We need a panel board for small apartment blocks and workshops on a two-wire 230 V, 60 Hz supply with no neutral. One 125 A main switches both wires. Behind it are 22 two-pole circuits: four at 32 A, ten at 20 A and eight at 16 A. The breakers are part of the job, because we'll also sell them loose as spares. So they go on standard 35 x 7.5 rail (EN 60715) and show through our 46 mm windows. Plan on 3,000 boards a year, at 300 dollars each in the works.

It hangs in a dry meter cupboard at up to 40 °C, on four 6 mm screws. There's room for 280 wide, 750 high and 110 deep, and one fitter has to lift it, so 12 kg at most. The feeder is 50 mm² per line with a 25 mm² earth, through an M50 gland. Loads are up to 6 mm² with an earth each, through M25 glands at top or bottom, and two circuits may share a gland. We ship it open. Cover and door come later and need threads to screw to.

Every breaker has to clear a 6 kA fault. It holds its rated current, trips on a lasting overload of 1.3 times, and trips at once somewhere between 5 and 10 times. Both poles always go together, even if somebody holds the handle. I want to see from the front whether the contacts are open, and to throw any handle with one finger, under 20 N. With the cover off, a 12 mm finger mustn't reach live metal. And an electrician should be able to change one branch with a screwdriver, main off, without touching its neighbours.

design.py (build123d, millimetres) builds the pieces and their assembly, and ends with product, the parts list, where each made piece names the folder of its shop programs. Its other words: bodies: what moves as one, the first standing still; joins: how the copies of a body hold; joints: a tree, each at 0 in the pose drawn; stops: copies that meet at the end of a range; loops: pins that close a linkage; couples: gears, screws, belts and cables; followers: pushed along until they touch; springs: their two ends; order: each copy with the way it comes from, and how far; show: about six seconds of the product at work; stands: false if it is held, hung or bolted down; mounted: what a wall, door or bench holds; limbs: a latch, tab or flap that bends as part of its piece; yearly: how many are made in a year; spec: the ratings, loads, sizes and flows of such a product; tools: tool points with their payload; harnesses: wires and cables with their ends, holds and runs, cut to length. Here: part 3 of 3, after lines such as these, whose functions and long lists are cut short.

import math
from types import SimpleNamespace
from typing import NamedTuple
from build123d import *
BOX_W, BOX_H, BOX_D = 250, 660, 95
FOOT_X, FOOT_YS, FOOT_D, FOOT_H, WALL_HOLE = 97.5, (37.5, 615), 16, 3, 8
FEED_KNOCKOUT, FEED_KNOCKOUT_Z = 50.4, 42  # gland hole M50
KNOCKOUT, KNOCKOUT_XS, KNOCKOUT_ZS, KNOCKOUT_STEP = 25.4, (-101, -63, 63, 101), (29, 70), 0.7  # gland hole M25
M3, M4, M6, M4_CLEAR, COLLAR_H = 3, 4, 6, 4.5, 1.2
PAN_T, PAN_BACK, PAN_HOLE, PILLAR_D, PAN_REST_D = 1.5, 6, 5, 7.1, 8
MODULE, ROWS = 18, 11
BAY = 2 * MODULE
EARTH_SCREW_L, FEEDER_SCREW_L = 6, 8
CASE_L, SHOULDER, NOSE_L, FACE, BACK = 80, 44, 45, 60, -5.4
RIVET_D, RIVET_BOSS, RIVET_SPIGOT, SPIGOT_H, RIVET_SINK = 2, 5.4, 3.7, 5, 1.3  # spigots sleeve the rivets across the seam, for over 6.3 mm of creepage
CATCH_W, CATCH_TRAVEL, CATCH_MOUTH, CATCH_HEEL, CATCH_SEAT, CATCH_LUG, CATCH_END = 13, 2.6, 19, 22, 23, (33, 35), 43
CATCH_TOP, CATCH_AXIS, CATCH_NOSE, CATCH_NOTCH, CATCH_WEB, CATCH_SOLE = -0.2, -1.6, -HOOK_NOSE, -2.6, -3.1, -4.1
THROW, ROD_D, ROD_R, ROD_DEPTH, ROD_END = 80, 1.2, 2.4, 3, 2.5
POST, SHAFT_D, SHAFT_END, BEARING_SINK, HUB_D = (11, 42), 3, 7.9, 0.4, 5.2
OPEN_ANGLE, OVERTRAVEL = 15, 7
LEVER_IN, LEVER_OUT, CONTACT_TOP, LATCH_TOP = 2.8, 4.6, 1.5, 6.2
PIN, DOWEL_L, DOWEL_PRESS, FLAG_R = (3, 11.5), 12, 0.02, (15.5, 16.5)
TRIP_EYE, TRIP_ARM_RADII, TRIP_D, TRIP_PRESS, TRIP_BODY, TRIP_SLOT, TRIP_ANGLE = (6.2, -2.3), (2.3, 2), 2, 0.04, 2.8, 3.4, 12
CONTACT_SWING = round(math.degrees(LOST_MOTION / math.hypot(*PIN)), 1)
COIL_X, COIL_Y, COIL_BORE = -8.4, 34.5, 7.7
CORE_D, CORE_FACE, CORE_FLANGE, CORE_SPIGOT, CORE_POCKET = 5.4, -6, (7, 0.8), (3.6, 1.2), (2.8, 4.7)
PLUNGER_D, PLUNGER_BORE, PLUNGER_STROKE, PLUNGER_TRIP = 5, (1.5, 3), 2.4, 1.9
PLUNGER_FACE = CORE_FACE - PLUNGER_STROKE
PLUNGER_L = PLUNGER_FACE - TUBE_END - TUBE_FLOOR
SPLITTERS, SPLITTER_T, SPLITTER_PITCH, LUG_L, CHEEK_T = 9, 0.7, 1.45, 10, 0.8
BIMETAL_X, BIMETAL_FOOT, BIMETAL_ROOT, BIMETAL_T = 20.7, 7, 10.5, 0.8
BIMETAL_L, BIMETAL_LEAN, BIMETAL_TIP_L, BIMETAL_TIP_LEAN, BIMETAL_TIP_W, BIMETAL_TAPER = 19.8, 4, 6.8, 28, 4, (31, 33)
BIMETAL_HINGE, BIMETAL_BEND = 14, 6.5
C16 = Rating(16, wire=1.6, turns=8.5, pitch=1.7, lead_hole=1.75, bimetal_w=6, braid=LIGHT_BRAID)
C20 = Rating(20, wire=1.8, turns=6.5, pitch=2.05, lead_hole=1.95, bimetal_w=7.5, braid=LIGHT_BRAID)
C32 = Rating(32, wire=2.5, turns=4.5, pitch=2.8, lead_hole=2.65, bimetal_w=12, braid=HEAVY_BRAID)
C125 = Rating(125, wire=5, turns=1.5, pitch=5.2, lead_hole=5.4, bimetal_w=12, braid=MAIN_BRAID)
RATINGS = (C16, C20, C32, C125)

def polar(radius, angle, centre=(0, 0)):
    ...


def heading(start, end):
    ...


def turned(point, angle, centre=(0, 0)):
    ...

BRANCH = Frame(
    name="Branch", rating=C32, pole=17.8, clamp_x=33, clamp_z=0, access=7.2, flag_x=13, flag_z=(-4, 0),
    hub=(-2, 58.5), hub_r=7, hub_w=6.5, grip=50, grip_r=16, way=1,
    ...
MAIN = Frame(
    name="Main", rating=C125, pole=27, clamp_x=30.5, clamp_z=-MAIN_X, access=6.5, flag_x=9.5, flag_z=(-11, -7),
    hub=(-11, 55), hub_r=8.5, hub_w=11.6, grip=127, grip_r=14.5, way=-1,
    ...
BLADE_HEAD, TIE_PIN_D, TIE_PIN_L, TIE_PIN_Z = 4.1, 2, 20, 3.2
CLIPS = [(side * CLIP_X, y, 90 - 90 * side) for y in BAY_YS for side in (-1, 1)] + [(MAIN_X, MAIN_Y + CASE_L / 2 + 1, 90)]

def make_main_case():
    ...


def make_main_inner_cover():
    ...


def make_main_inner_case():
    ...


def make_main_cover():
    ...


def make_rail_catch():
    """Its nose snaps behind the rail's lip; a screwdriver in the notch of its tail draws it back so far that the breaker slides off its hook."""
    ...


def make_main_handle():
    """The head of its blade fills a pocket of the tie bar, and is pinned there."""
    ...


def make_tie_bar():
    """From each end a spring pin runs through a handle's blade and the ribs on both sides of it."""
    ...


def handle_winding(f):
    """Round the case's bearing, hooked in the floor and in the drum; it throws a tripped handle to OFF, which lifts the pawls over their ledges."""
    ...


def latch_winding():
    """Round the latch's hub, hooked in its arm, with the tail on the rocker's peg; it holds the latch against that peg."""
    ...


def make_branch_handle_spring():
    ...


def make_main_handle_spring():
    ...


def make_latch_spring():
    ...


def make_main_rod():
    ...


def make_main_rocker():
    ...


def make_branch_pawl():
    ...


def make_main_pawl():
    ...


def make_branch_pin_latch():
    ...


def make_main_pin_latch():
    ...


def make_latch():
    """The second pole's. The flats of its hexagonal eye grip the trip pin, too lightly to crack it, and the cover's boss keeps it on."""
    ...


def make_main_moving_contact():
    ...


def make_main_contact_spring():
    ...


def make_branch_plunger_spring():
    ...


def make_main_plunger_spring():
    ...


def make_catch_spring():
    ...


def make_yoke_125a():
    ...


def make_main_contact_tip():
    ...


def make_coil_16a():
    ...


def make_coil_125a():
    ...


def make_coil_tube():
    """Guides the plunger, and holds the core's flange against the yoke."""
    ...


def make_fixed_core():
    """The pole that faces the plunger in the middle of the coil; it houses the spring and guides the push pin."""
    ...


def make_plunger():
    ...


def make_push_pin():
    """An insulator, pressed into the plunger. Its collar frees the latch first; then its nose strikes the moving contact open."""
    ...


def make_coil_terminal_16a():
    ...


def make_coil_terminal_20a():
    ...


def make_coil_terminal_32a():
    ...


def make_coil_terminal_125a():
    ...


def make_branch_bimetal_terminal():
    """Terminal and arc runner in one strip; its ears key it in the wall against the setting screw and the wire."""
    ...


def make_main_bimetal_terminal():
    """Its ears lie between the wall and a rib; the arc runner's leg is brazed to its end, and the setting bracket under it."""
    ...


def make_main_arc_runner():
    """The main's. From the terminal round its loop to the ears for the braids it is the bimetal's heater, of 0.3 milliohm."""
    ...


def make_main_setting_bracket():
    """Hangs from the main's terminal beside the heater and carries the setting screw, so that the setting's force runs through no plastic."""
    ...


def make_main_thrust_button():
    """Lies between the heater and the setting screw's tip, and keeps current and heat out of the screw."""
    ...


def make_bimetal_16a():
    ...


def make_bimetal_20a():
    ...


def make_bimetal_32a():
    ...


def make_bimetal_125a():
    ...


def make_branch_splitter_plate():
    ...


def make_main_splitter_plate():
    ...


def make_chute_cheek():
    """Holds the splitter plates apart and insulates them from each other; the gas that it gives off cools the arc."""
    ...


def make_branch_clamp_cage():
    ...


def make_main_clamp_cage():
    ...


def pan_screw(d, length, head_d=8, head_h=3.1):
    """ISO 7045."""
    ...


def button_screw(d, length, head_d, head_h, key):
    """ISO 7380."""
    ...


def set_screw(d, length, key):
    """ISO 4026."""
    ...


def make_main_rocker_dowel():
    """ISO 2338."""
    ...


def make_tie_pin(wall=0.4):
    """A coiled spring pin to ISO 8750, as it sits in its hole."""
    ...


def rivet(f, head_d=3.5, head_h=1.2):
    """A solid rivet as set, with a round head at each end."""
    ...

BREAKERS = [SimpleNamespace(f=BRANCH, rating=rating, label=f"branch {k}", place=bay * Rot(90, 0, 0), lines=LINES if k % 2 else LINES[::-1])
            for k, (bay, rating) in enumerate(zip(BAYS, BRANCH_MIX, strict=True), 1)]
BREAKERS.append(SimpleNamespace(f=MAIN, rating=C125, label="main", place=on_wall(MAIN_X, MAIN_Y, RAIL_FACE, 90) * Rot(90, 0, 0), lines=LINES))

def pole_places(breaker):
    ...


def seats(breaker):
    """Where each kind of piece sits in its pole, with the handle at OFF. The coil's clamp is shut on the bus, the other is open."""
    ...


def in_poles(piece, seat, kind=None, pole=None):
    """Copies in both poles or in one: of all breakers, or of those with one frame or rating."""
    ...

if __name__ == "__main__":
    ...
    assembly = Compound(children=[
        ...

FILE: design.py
        *in_poles(make_coil_16a(), "coil", C16),  # Coil 16A
        *in_poles(make_coil_terminal_32a(), "pole", C32),  # Coil terminal 32A
        *in_poles(make_coil_terminal_20a(), "pole", C20),  # Coil terminal 20A
        *in_poles(make_coil_terminal_16a(), "pole", C16),  # Coil terminal 16A
        *in_poles(make_branch_bimetal_terminal(), "pole", BRANCH),  # Branch bimetal terminal
        *in_poles(make_bimetal_32a(), "bimetal", C32),  # Bimetal 32A
        *in_poles(make_bimetal_20a(), "bimetal", C20),  # Bimetal 20A
        *in_poles(make_bimetal_16a(), "bimetal", C16),  # Bimetal 16A
        *in_poles(make_branch_splitter_plate(), "splitters", BRANCH),  # Branch splitter plate
        *in_poles(make_branch_clamp_cage(), "cages", BRANCH),  # Branch clamp cage
        *in_poles(pan_screw(BRANCH.screw_d, BRANCH.screw_l, BRANCH.head_d, BRANCH.head_h), "screws", BRANCH),  # Branch terminal screw
        *in_poles(make_branch_handle_spring(), "handle spring", BRANCH, pole=1),  # Branch handle spring
        *in_poles(make_branch_pawl(), "pawl", BRANCH),  # Branch pawl
        *in_poles(make_branch_pin_latch(), "post", BRANCH, pole=1),  # Branch pin latch
        *in_poles(rivet(BRANCH), "rivets", BRANCH, pole=1),  # Branch rivet
        *in_poles(make_main_case(), "pole", MAIN, pole=1),  # Main case
        *in_poles(make_main_inner_cover(), "pole", MAIN, pole=1),  # Main inner cover
        *in_poles(make_main_inner_case(), "pole", MAIN, pole=2),  # Main inner case
        *in_poles(make_main_cover(), "pole", MAIN, pole=2),  # Main cover
        *in_poles(make_main_handle(), "handle", MAIN),  # Main handle
        *in_poles(make_main_rod(), "rod", MAIN),  # Main rod
        *in_poles(make_main_rocker(), "post", MAIN),  # Main rocker
        *in_poles(make_main_rocker_dowel(), "dowel", MAIN),  # Main rocker dowel
        *in_poles(make_main_moving_contact(), "post", MAIN),  # Main moving contact
        *in_poles(make_main_contact_spring(), "spring", MAIN),  # Main contact spring
        *in_poles(make_yoke_125a(), "pole", C125),  # Yoke 125A
        *in_poles(make_main_contact_tip(), "tip", MAIN),  # Main contact tip
        *in_poles(make_coil_125a(), "coil", C125),  # Coil 125A
        *in_poles(make_coil_terminal_125a(), "pole", C125),  # Coil terminal 125A
        *in_poles(make_main_bimetal_terminal(), "pole", MAIN),  # Main bimetal terminal
        *in_poles(make_main_arc_runner(), "pole", MAIN),  # Main arc runner
        *in_poles(make_main_setting_bracket(), "bracket", MAIN),  # Main setting bracket
        *in_poles(make_main_thrust_button(), "button", MAIN),  # Main thrust button
        *in_poles(make_bimetal_125a(), "bimetal", C125),  # Bimetal 125A
        *in_poles(make_main_splitter_plate(), "splitters", MAIN),  # Main splitter plate
        *in_poles(make_main_clamp_cage(), "cages", MAIN),  # Main clamp cage
        *in_poles(button_screw(MAIN.screw_d, MAIN.screw_l, MAIN.head_d, MAIN.head_h, key=4), "screws", MAIN),  # Main terminal screw
        *in_poles(make_main_handle_spring(), "handle spring", MAIN, pole=1),  # Main handle spring
        *in_poles(make_main_pawl(), "pawl", MAIN),  # Main pawl
        *in_poles(make_main_pin_latch(), "post", MAIN, pole=1),  # Main pin latch
        *in_poles(rivet(MAIN), "rivets", MAIN, pole=1),  # Main rivet
        *in_poles(make_tie_bar(), "tie bar", MAIN, pole=1),  # Tie bar
        *in_poles(make_tie_pin(), "tie pins", MAIN, pole=1),  # Tie pin
        *in_poles(make_latch(), "post", pole=2),  # Latch
        *in_poles(make_latch_spring(), "latch spring", pole=1),  # Latch spring
        *in_poles(make_chute_cheek(), "cheeks"),  # Chute cheek
        *in_poles(make_coil_tube(), "tube"),  # Coil tube
        *in_poles(make_plunger(), "plunger"),  # Plunger
        *in_poles(make_push_pin(), "push pin"),  # Push pin
        *in_poles(make_fixed_core(), "core"),  # Fixed core
        *in_poles(make_branch_plunger_spring(), "plunger spring", BRANCH),  # Branch plunger spring
        *in_poles(make_main_plunger_spring(), "plunger spring", MAIN),  # Main plunger spring
        *in_poles(set_screw(M3, BRANCH.setting_l, key=1.5), "setting", BRANCH),  # Branch setting screw
        *in_poles(set_screw(M3, MAIN.setting_l, key=1.5), "setting", MAIN),  # Main setting screw
        *in_poles(make_rail_catch(), "catch", pole=1),  # Rail catch
        *in_poles(make_catch_spring(), "catch spring", pole=1),  # Catch spring
    ])


# Product

def made(material, finish, *names, **more):
    return {name: {"folder": name.lower().replace(" ", "_"), "material": material, "finish": finish, **more} for name in names}


def both(*names):
    return [f"{f.name} {name}" for name in names for f in (BRANCH, MAIN)]


def rated(name):
    return [f"{name} {rating.amps}A" for rating in RATINGS]


def copies(name, last, first=1):
    return [f"{name}-{k}" for k in range(first, last + 1)]


def point(place, x, y, z=0):
    return [round(v, 9) for v in (place * Pos(x, y, z)).position]


def way(place, x, y, z):
    return [round(v, 9) for v in (place * Pos(x, y, z)).position - place.position]


def put(names, direction=None, travel=None):
    step = {"put": [names] if isinstance(names, str) else names}
    return {**step, "from": direction, "travel": travel} if direction else step


def plug_in(group, x, z):
    """A group is set down on the pan beside its place, then slid until the copper is in the clamps."""
    return {"put": [group], "path": [[x * MODULE, 0, z * MODULE], [0, -BOX_D, 0]]}


CREAM, IVORY, CASE_GREY, BLUE = "#e4e3d6 paint", "#ebe3cb plastic", "#d9dde0 plastic", "#17408f plastic"
YELLOW_ZINC = "#c4b058 zinc steel"
FRONT, REAR = [0, -1, 0], [0, 1, 0]

PIECES = {
    **made("steel DC01", CREAM, "Box body", "End wall", "Pan", "Standoff"),
    **made("steel DC01", YELLOW_ZINC, "Bay clip"),
    **made("galvanised steel DX51D", "zinc steel", *both("rail")),
    **made("brass C360", "brass", "Earth bar", "Main earth bar"),
    **made("mild steel S235", "zinc steel", "Block sleeve"),
    **made("ceramic steatite", "white ceramic", "Main thrust button"),
    **made("polyester film", "white plastic", "Insulating sheet"),
    **made("PA6 V0", "black plastic", "Bus shell"),
    **made("PC V0", IVORY, "Centre strip", "Feed block", "End block"),
    **made("copper ETP", "copper", "Main link", *rated("Coil"), "Branch bimetal terminal"),
    **made("copper ETP", "tinned copper", "Left busbar", "Right busbar", *rated("Coil terminal"), "Main bimetal terminal"),
    **made("copper ETP", "silver", *both("moving contact")),
    **made("PA6 V0", CASE_GREY, *both("case", "cover"), "Branch partition", "Main inner case", "Main inner cover"),
    **made("PA6-GF30 V0", BLUE, *both("handle"), "Branch socket handle", "Tie bar", "Rail catch"),
    **made("PBT-GF30 V0", "#1f7a4d plastic", *both("rocker")),
    **made("PBT-GF30 V0", "white plastic", *both("pawl", "pin latch"), "Latch", "Coil tube", "Push pin"),
    **made("stainless spring steel 301", "stainless steel", *both("rod")),
    **made("spring steel", "steel", *both("contact spring", "handle spring", "plunger spring"), "Latch spring", "Catch spring"),
    **made("steel DC01", "copper", *rated("Yoke"), "Main arc runner", "Main setting bracket"),
    **made("steel DC01", "zinc steel", *both("clamp cage", "splitter plate")),
    **made("PA6 V0", "white plastic", "Chute cheek"),
    **made("bimetal strip steel", "steel", *rated("Bimetal")),
    **made("silver contact AgSnO2", "silver", *both("contact tip")),
    **made("cold-heading steel C10C", "zinc steel", "Plunger", "Fixed core"),
    "Pan pillar": {"bought": f"STANDOFF M4x{PAN_BACK}"},
    "Pan screw": {"bought": "ISO7045 M4x6"},
    "Clip screw": {"bought": "ISO7045 M4x6", "finish": YELLOW_ZINC},
    "Rail screw": {"bought": "ISO7045 M4x6"},
    "Main rail screw": {"bought": "ISO7045 M4x6"},
    "Earth bar screw": {"bought": "ISO7045 M4x14"},
    "Earth terminal screw": {"bought": f"ISO4026 M4x{EARTH_SCREW_L}", "finish": "zinc steel"},
    "Feeder earth screw": {"bought": f"ISO4026 M6x{FEEDER_SCREW_L}", "finish": "zinc steel"},
    "Block screw": {"bought": "ISO7045 M4x35"},
    "Main rocker dowel": {"bought": f"ISO2338 {MAIN.pin_d}x{DOWEL_L}"},
    "Tie pin": {"bought": f"coiled spring pin ISO 8750 {TIE_PIN_D} x {TIE_PIN_L}", "material": "stainless spring steel 301", "finish": "stainless steel", "grams": 0.3},
    "Branch terminal screw": {"bought": f"ISO7045 M{BRANCH.screw_d}x{BRANCH.screw_l}"},
    "Main terminal screw": {"bought": f"ISO7380 M{MAIN.screw_d}x{MAIN.screw_l}", "finish": "zinc steel"},
    **{f"{f.name} setting screw": {"bought": f"ISO4026 M3x{f.setting_l}"} for f in (BRANCH, MAIN)},
    **{f"{f.name} rivet": {"bought": f"RIVET {RIVET_D}x{f.rivet_grip:g}"} for f in (BRANCH, MAIN)},
}

bodies = {"frame": ["Box body-1"]}
joints, stops, loops, couples, followers, limbs, springs, harnesses, order = [], [], [], [], [], [], [], [], []
joins = [
    *[[wall, "Box body-1", "weld"] for wall in copies("End wall", 2)],  # spot welds
    *[[post, "Pan-1", "weld"] for post in copies("Standoff", 4)],  # spot welds
    *[[pillar, "Box body-1", "press"] for pillar in copies("Pan pillar", 4)],
    *[[f"Main link-{k}", f"{side} busbar-{k}", "solder"] for k, side in enumerate(("Left", "Right"), 1)],  # silver-brazed laps
    *[[f"Left busbar-{k}", f"Right busbar-{k}", "solder"] for k in (1, 2)],  # in the same heat
]


def named(breaker, kind, k=1, each=2):
    """The name of the k-th of a breaker's copies of one kind; the piece belongs to its frame, to its rating or to all breakers."""
    def piece(b):
        return next((name for name in (f"{b.f.name} {kind}", f"{kind.capitalize()} {b.rating.amps}A") if name in PIECES), kind.capitalize())

    before = sum(piece(b) == piece(breaker) for b in BREAKERS[:BREAKERS.index(breaker)])
    return f"{piece(breaker)}-{each * before + k}"


def handle_set(breaker):
    """A breaker's handles; the last copy ties the set together."""
    return [*copies("Main handle", 2), "Tie bar-1"] if breaker.f is MAIN else [named(breaker, kind, each=1) for kind in ("handle", "socket handle")]


def housing(breaker):
    """A breaker's case mouldings, in the order in which they are stacked."""
    if breaker.f is MAIN:
        return [f"Main {kind}-1" for kind in ("case", "inner cover", "inner case", "cover")]
    return [named(breaker, kind, each=1) for kind in ("case", "partition", "cover")]


def latch_set(breaker):
    return [named(breaker, kind, each=1) for kind in ("pin latch", "latch")]


def carrier(breaker):
    """The kind of piece that carries the bimetal."""
    return "arc runner" if breaker.f is MAIN else "bimetal terminal"


def splitters(breaker, pole):
    return [named(breaker, "splitter plate", (pole - 1) * SPLITTERS + k, 2 * SPLITTERS) for k in range(1, SPLITTERS + 1)]


def cheeks(breaker, pole):
    return [named(breaker, "chute cheek", k, 4) for k in (2 * pole - 1, 2 * pole)]


def joint(name, kind, on, members, place, at, axis, **more):
    """Enters a body and the joint on which it moves, under one name; at and axis are in a pole's coordinates."""
    bodies[name] = members
    joints.append({"name": name, "type": kind, "on": on, "moves": name, "at": point(place, *at), "axis": way(place, *axis), **more})

def list_joins(b):
    for k in (1, 2):
        joins.extend([named(b, one, k), named(b, other, k), "solder"] for one, other in (  # resistance brazes
            ("contact tip", "yoke"), ("coil", "yoke"), ("coil", "coil terminal"), ("bimetal", carrier(b))))
        nut = named(b, "setting bracket" if b.f is MAIN else carrier(b), k)
        joins.append([named(b, "setting screw", k), nut, "glue"])  # sealed with lacquer after calibration
        joins.append([named(b, "push pin", k), named(b, "plunger", k), "press"])
        if b.f is MAIN:
            joins.extend([named(b, kind, k), named(b, "bimetal terminal", k), "solder"] for kind in ("arc runner", "setting bracket"))
            joins.append([named(b, "rocker dowel", k), named(b, "rocker", k), "press"])
        joins.extend([plate, cheek, "press"] for plate in splitters(b, k) for cheek in cheeks(b, k))
    *levers, tie = handle_set(b)
    if b.f is MAIN:
        joins.extend([pin, held, "press"] for pin, lever in zip(copies("Tie pin", 2), levers) for held in (lever, tie))
    else:
        joins.append([*levers, tie, "press"])
    joins.append([*latch_set(b), "press"])
    joins.extend([named(b, "rivet", k, 4), housing(b)[end], "stake"] for k in (1, 2, 3, 4) for end in (0, -1))


def pawl_fall(f, throw=THROW):
    """How far a freed pawl turns to let the contacts open with the handle held."""
    crank, lever = polar(f.crank_r, f.crank + f.way * throw, f.hub), math.dist(PIN, f.eye)
    span = math.dist(f.pin, crank)
    spread = math.degrees(math.acos((span ** 2 + lever ** 2 - f.rod_l ** 2) / (2 * span * lever)))
    return round(heading(f.pin, crank) + spread - heading(f.pin, f.rod_eye)) % 360


def list_mechanism(b):
    """Handle, rods, rockers, contacts, trip gear and rail catch; like pieces of the two poles move as one."""
    f, poles = b.f, pole_places(b)
    place, across = poles[0], (0, 0, 1)
    handle, rods, rockers, contacts, catch, latches, pawls = (f"{b.label} {part}" for part in ("handle", "rods", "rockers", "contacts", "catch", "latches", "pawls"))

    def pair(kind):
        return [named(b, kind, k) for k in (1, 2)]

    furthest = max(range(THROW + 1), key=lambda throw: pawl_fall(f, throw))
    joint(handle, "hinge", "frame", handle_set(b) + (copies("Tie pin", 2) if f is MAIN else []), place, f.hub, (0, 0, f.way), range=[0, THROW], after={pawls: 0})
    joint(rods, "hinge", handle, pair("rod"), place, (*f.crank_pin, f.hub_w / 2 - 1), across)
    joint(rockers, "hinge", "frame", pair("rocker") + (pair("rocker dowel") if f is MAIN else []), place, f.post, (0, 0, -1))
    joint(contacts, "hinge", rockers, pair("moving contact"), place, f.pin, across, range=[0, CONTACT_SWING])
    joint(latches, "hinge", rockers, latch_set(b), place, (*f.post, LEVER_IN), across, range=[0, TRIP_ANGLE], after={handle: THROW, pawls: f.lift})
    joint(pawls, "hinge", rockers, pair("pawl"), place, (*f.pin, LEVER_IN), across, range=[0, pawl_fall(f, furthest)], after={handle: furthest, latches: TRIP_ANGLE}, holds_by="load")
    joint(catch, "slide", "frame", [named(b, "rail catch", each=1)], place, (f.catch_end * CATCH_SEAT, CATCH_AXIS), (f.catch_end, 0, 0), range=[0, CATCH_TRAVEL])
    stops.extend({"joint": handle, "at": at, "between": [handle_set(b)[0], housing(b)[0]]} for at in (0, THROW))
    stops.append({"joint": latches, "at": 0, "between": [latch_set(b)[0], named(b, "rocker")]})
    stops.extend({"joint": catch, "at": at, "between": [*bodies[catch], housing(b)[0]]} for at in (0, CATCH_TRAVEL))
    striker = [named(b, "push pin")] if f is MAIN else []
    followers.append({"joint": contacts, "between": [named(b, "moving contact"), named(b, "contact tip"), *striker], "toward": -1})
    loops.append({"between": [rods, pawls], "at": point(place, *f.rod_eye, LEVER_IN + 1), "axis": way(place, *across)})
    hook, tail = (point(place * seats(b)["latch spring"][0], *leg[0]) for leg in latch_winding().legs())
    springs.append({"copy": named(b, "latch spring", each=1), "from": [latches, hook], "to": [rockers, tail]})

    def spring(copy, body, pole, start, end):
        springs.append({"copy": copy, "from": [body, point(pole, *start)], "to": ["frame", point(pole, *end)]})

    spring(named(b, "catch spring", each=1), catch, place, (f.catch_end * CATCH_SEAT, CATCH_AXIS), (f.catch_end * CATCH_LUG[0], CATCH_AXIS))
    foot, head = (leg[0][2] for leg in handle_winding(f).legs())
    spring(named(b, "handle spring", each=1), handle, place, (*f.crank_pin, head), (*f.crank_pin, foot))
    for k, pole in enumerate(poles, 1):
        spring(named(b, "contact spring", k), contacts, pole, f.seat, (f.seat[0] + f.spring.fitted, f.seat[1]))
        plunger = f"{b.label} plunger {k}"
        joint(plunger, "slide", "frame", [named(b, kind, k) for kind in ("plunger", "push pin")], pole, (CORE_FACE + f.shift - PLUNGER_L, COIL_Y), (1, 0, 0), range=[0, PLUNGER_STROKE])
        stops.extend({"joint": plunger, "at": at, "between": [named(b, "plunger", k), named(b, end, k)]} for at, end in ((0, "coil tube"), (PLUNGER_STROKE, "fixed core")))
        spring(named(b, "plunger spring", k), plunger, pole, *[(PLUNGER_FACE + f.shift + x, COIL_Y) for x in (0, f.plunger_spring.fitted)])


def list_bimetal(b):
    """The heat of an overload, not a force, curls the blade against the latch's peg."""
    f, pole = b.f, pole_places(b)[0]
    limbs.append({"name": f"{b.label} bimetal", "of": named(b, "bimetal"), "box": [[POST[0], BIMETAL_HINGE, -f.floor], [f.chamber, SHOULDER, f.floor]],
                  "at": point(pole, BIMETAL_X + f.shift - BIMETAL_T, BIMETAL_HINGE), "axis": way(pole, 0, 0, -1),
                  "range": [0, BIMETAL_BEND], "holds_by": "load"})


def list_clamps(b):
    """The open terminals: turning the captive screw draws the cage up to the plate."""
    f = b.f
    for k, pole in enumerate(pole_places(b), 1):
        clamp, screw, travel = f"{b.label} clamp {k}", f"{b.label} screw {k}", f.cage_travel
        cage, bolt = named(b, "clamp cage", 2 * k, 4), named(b, "terminal screw", 2 * k, 4)
        joint(clamp, "slide", "frame", [cage], pole, (f.clamp_x, f.plate_y, f.clamp_z), (0, 1, 0), range=[0, travel])
        joint(screw, "hinge", "frame", [bolt], pole, (f.clamp_x, f.head_y, f.clamp_z), (0, -1, 0), range=[0, round(360 * travel / f.screw_pitch)])
        couples.append({"follows": clamp, "drive": screw, "ratio": f.screw_pitch / 360, "between": [cage, bolt]})
        stops.extend({"joint": clamp, "at": at, "between": [cage, named(b, "bimetal terminal", k)]} for at in (0, travel))


def weld(on, pole, mirror, at, out):
    """A braid's end, compacted to a flat pad and resistance-welded to a face."""
    (x, y, z), (flat, rise) = at, polar(1, out[1])
    return {"on": on, "by": "weld", "at": point(pole, x, y, mirror * z), "out": way(pole, *polar(flat, out[0]), mirror * rise)}


def list_braids(b):
    """From the moving contact's cheek to the back of a branch's bimetal, or to an ear of the main's heater. Only the welds hold them: a clip would load the contact and the blade."""
    f, braid = b.f, b.rating.braid
    y, z = braid.fixed_weld
    blade = BIMETAL_X - (y - BIMETAL_ROOT) * math.tan(math.radians(BIMETAL_LEAN))
    kind, x = ("arc runner", f.ear_x - f.weld_t / 2) if f is MAIN else ("bimetal", blade + f.weld_t / 2)
    cheek = (*turned(braid.contact_weld, OPEN_ANGLE, f.post), CONTACT_TOP - f.contact_t - f.weld_t / 2)
    size = f"{braid.mm2} mm2 flex, bare copper, drawn orange, sized as thin wall"
    amps = round(b.rating.amps / len(braid.mirrors) / braid.bunches, 2)
    curling = {limb["of"]: limb["name"] for limb in limbs}  # the weld goes with a blade that curls
    for k, (pole, line) in enumerate(zip(pole_places(b), b.lines), 1):
        contact, fixed = named(b, "moving contact", k), named(b, kind, k)
        for number, mirror in enumerate(braid.mirrors, 1):
            harnesses.append({
                "name": f"{b.label} {line} braid {number}", "after": contact,
                "ends": {"contact": weld(contact, pole, mirror, cheek, braid.contact_out),
                         "thermal": weld(curling.get(fixed, fixed), pole, mirror, (x, y, z), braid.fixed_out)},
                "runs": [["contact", braid.free, *[point(pole, *place[:2], mirror * place[2]) for place in braid.loop], "thermal"]],
                "wires": [[f"{line} {b.label}", "contact.1", "thermal.1", size, amps] for _ in range(braid.bunches)]})


def list_order(b):
    """The moving contact lies in the welding jig with the thermal set, after the brazes; joined by the braid, the two go into the case together."""
    x, y, z, back_x, back_y, back_z = (way(b.place, *v) for s in (1, -1) for v in ((s, 0, 0), (0, s, 0), (0, 0, s)))
    case, *middle, cover = housing(b)
    first = [put(case), *[put(named(b, kind, each=1), z, 30) for kind in ("rail catch", "catch spring", "handle spring")]]
    second = [put(name, z, 45) for name in middle]
    for k, steps in enumerate((first, second), 1):
        magnet, thermal, chute = (f"{b.label} {group} {k}" for group in ("magnet", "thermal", "chute"))
        order.append({"group": magnet, "steps": [
            put(named(b, "yoke", k)), put(named(b, "contact tip", k), x, 5), put(named(b, "coil", k), z, 30), put(named(b, "coil terminal", k), back_y, 8),
            put(named(b, "fixed core", k), back_x, 30), put(named(b, "push pin", k), x, 25),
            *[put(named(b, kind, k), back_x, 30) for kind in ("plunger spring", "plunger", "coil tube")],
            put(named(b, "clamp cage", 2 * k - 1, 4), back_x, 15), put(named(b, "terminal screw", 2 * k - 1, 4), y, 30)]})
        terminal = [put(named(b, kind, k), x, 10) for kind in ("thrust button", "bimetal terminal", "setting bracket")] if b.f is MAIN else []
        order.append({"group": thermal, "steps": [
            put(named(b, carrier(b), k)), put(named(b, "bimetal", k), y, 20), *terminal, put(named(b, "moving contact", k), z, 20), put(named(b, "setting screw", k), x, 10),
            put(named(b, "clamp cage", 2 * k, 4), x, 15), put(named(b, "terminal screw", 2 * k, 4), y, 30)]})
        order.append({"group": chute, "steps": [put(cheeks(b, k)[0]), put(splitters(b, k), z, 5), put(cheeks(b, k)[1], z, 5)]})
        if b.f is MAIN:
            order.append({"group": f"main rocker {k}", "steps": [put(named(b, "rocker", k)), put(named(b, "rocker dowel", k), z, 20)]})
        lever = f"@main rocker {k}" if b.f is MAIN else named(b, "rocker", k)
        latch = [latch_set(b)[0], named(b, "latch spring", each=1)] if k == 1 else latch_set(b)[1:]
        levers = [lever, f"@{thermal}", named(b, "contact spring", k), *latch, named(b, "pawl", k)]
        steps.extend(put(name, z, 30) for name in (f"@{chute}", f"@{magnet}", *levers, handle_set(b)[k - 1], named(b, "rod", k)))
    rivets = put([named(b, "rivet", k, 4) for k in (1, 2, 3, 4)], z, 60)
    tie_bar = [put("Tie bar-1", way(b.place, *polar(1, MAIN.grip), 0), 10), put("Tie pin-1", back_z, 25), put("Tie pin-2", z, 25)] if b.f is MAIN else []
    order.append({"group": b.label, "steps": [*first, *second, put(cover, z, 30), rivets, *tie_bar]})


WORKED_IN_FULL = ("main", "branch 1")
list_bimetal(BREAKERS[0])
for breaker in BREAKERS:
    list_joins(breaker)
    list_mechanism(breaker)
    list_braids(breaker)
    list_order(breaker)
    if breaker.label in WORKED_IN_FULL:
        list_clamps(breaker)

for k, name in enumerate(("rear bar", "front bar"), 1):
    order.append({"group": name, "steps": [put(f"Left busbar-{k}"), put(f"Right busbar-{k}", [1, 0, 0], 10), put(f"Main link-{k}", [2 * k - 3, 0, 0], 10)]})
for k, name in enumerate(("left column", "right column")):
    loading = [put(f"@{b.label}", [0, 0, -1], BAY * (ROWS - row + 0.5)) for row, b in enumerate(BREAKERS[k:-1:2])]
    order.append({"group": name, "steps": [put(f"Branch rail-{k + 1}"), *loading]})
order += [
    {"group": "spine", "steps": [put("Bus shell-1"), *[put(name, FRONT, 60) for name in ("@rear bar", "@front bar", "Bus shell-2")]]},
    {"group": "box", "steps": [put("Box body-1"), put(copies("Pan pillar", 4), REAR, 10), put("End wall-1", [0, 0, -1], 25), put("End wall-2", [0, 0, 1], 25)]},
    {"group": "interior", "steps": [
        put("Pan-1"), put(copies("Standoff", 4), FRONT, 10), put("Insulating sheet-1", FRONT, 10),
        put("Main rail-1", FRONT, 10), put(copies("Main rail screw", 2), FRONT, 10), put("@main", [-1, 0, 0], 55),
        plug_in("@spine", 0, -1), *[put(names, FRONT, 60) for names in ("Centre strip-1", ["Feed block-1", "End block-1"], copies("Block sleeve", 4), copies("Block screw", 4))],
        plug_in("@left column", -1, 0), plug_in("@right column", 1, 0), put(copies("Rail screw", 4), REAR, 10),
        *[put(names, FRONT, 80) for names in (["Main earth bar-1", "Earth bar-1"], copies("Earth bar screw", 4), copies("Earth terminal screw", 2 * ROWS), "Feeder earth screw-1")]]},
    put("@box"), put("@interior", FRONT, 110), put(copies("Pan screw", 4), FRONT, 100),
    *[{"put": copies("Bay clip", 2 * ROWS)[k::2], "path": [[0, -60, 0], [inward, 0, 0], [0, -40, 0]]} for k, inward in enumerate((8, -8))],
    put(f"Bay clip-{len(CLIPS)}", FRONT, 100), put(copies("Clip screw", len(CLIPS)), FRONT, 100),
]


def trip(b, cause, travel):
    """One pole's bimetal or plunger turns both latches, the pawls fall and the contacts open; then the handle springs to OFF and the latches catch again."""
    handle, latches, pawls, release = (f"{b.label} {part}" for part in ("handle", "latches", "pawls", cause))
    moves = [{release: travel, latches: TRIP_ANGLE}, {handle: THROW, pawls: pawl_fall(b.f)},
             {release: 0, handle: THROW / 2, pawls: pawl_fall(b.f, THROW / 2)}, {handle: 0, pawls: 0}, {latches: 0}]
    return [{"move": move, "seconds": 0.2} for move in moves]


def tighten(turns):
    """Draws the open clamps up, as onto the feeder and a load's wires."""
    return {"move": {f"{label} screw {k}": 360 * turns for label in WORKED_IN_FULL for k in (1, 2)}, "seconds": 0.8}


def switch(breakers, angle):
    """Throws the handles; on the way to ON the pawls come down on their ledges."""
    latched = {f"{b.label} pawls": b.f.lift * angle / THROW for b in breakers}
    return {"move": {**{f"{b.label} handle": angle for b in breakers}, **latched}, "seconds": 0.8}


product = {
    "name": "Panel board, 125 A two-pole main, 22 two-pole branch breakers",
    "yearly": 3000,
    "pieces": PIECES,
    "bodies": bodies,
    "joins": joins,
    "joints": joints,
    "stops": stops,
    "loops": loops,
    "couples": couples,
    "followers": followers,
    "limbs": limbs,
    "springs": springs,
    # Supply: L1 and L2, 230 V, 60 Hz, 125 A from the meter. There is no neutral, control wiring or circuit board.
    # Each line runs through its main pole, link and two combs to one pole of every branch, all in solid copper.
    # In a pole: coil terminal, coil, yoke, contact tip, moving contact, braid, bimetal (in the main, its heater), bimetal terminal.
    # The maker's wires, welded at both ends:
    #   2 main poles         125 A      moving contact to heater     two braids of 7 x 1.5 mm2
    #   8 branch poles       32 A       moving contact to bimetal    one braid of 5 x 0.75 mm2
    #   36 branch poles      20, 16 A   moving contact to bimetal    one braid of 3 x 0.75 mm2
    # The installer's wires, through glands in the knockouts; the board is sold without them:
    #   feeder L1, L2        125 A          the main's upper clamps, M6          50 mm2
    #   feeder earth                        the left earth bar's large way, M6   25 mm2
    #   22 loads, L1 and L2  32, 20, 16 A   each branch's outer clamps, M5       6, 4, 2.5 mm2
    #   22 load earths                      a way each in the bar above, M4      as their lines
    # Earth: earth bars, pan, pan screws, pillars, box; the paint is masked under the bars and the screws' heads.
    "harnesses": harnesses,
    "order": order,
    "show": [
        tighten(2), switch(BREAKERS[-1:], THROW), switch(BREAKERS[0:-1:2], THROW), switch(BREAKERS[1:-1:2], THROW),
        *trip(BREAKERS[0], "bimetal", BIMETAL_BEND), switch(BREAKERS[1:-1], 0), *trip(BREAKERS[-1], "plunger 1", PLUNGER_TRIP),
    ],
    "stands": False,
    "mounted": ["Box body-1"],
    "spec": {
        "size": [BOX_W, BOX_D + FOOT_H, BOX_H],
        "grams": 10500,  # an estimate, without cover or wiring
        "volts": 230, "amps": 125, "hz": 60, "ka": 6, "bil_kv": 4, "watts_lost": 60, "cooling": "AN", "ip": 20,
        "mates": [
            ["Branch rail-1", "DIN rail"], ["Main rail-1", "DIN rail"],
            *[[housing(b)[0], "DIN foot", point(pole_places(b)[0], 0, 0), FRONT] for b in (BREAKERS[0], BREAKERS[-1])],
            ["Branch case-1", "comb terminal"],
            ["End wall-2", "gland hole M50", [0, -FEED_KNOCKOUT_Z, BOX_H], [0, 0, 1]],
            ["End wall-2", "gland hole M25", [KNOCKOUT_XS[1], -KNOCKOUT_ZS[1], BOX_H], [0, 0, 1]],
        ],
        "swap": {"pull": [-1, 0, 0], "grip": "Branch case-1", "release": "branch 1 catch", "live": False, "tools": True},
        "work": [{"drive": f"{label} handle", "by": "finger", "out": f"{label} rockers", "travel": OPEN_ANGLE + OVERTRAVEL} for label in WORKED_IN_FULL],
    },
}
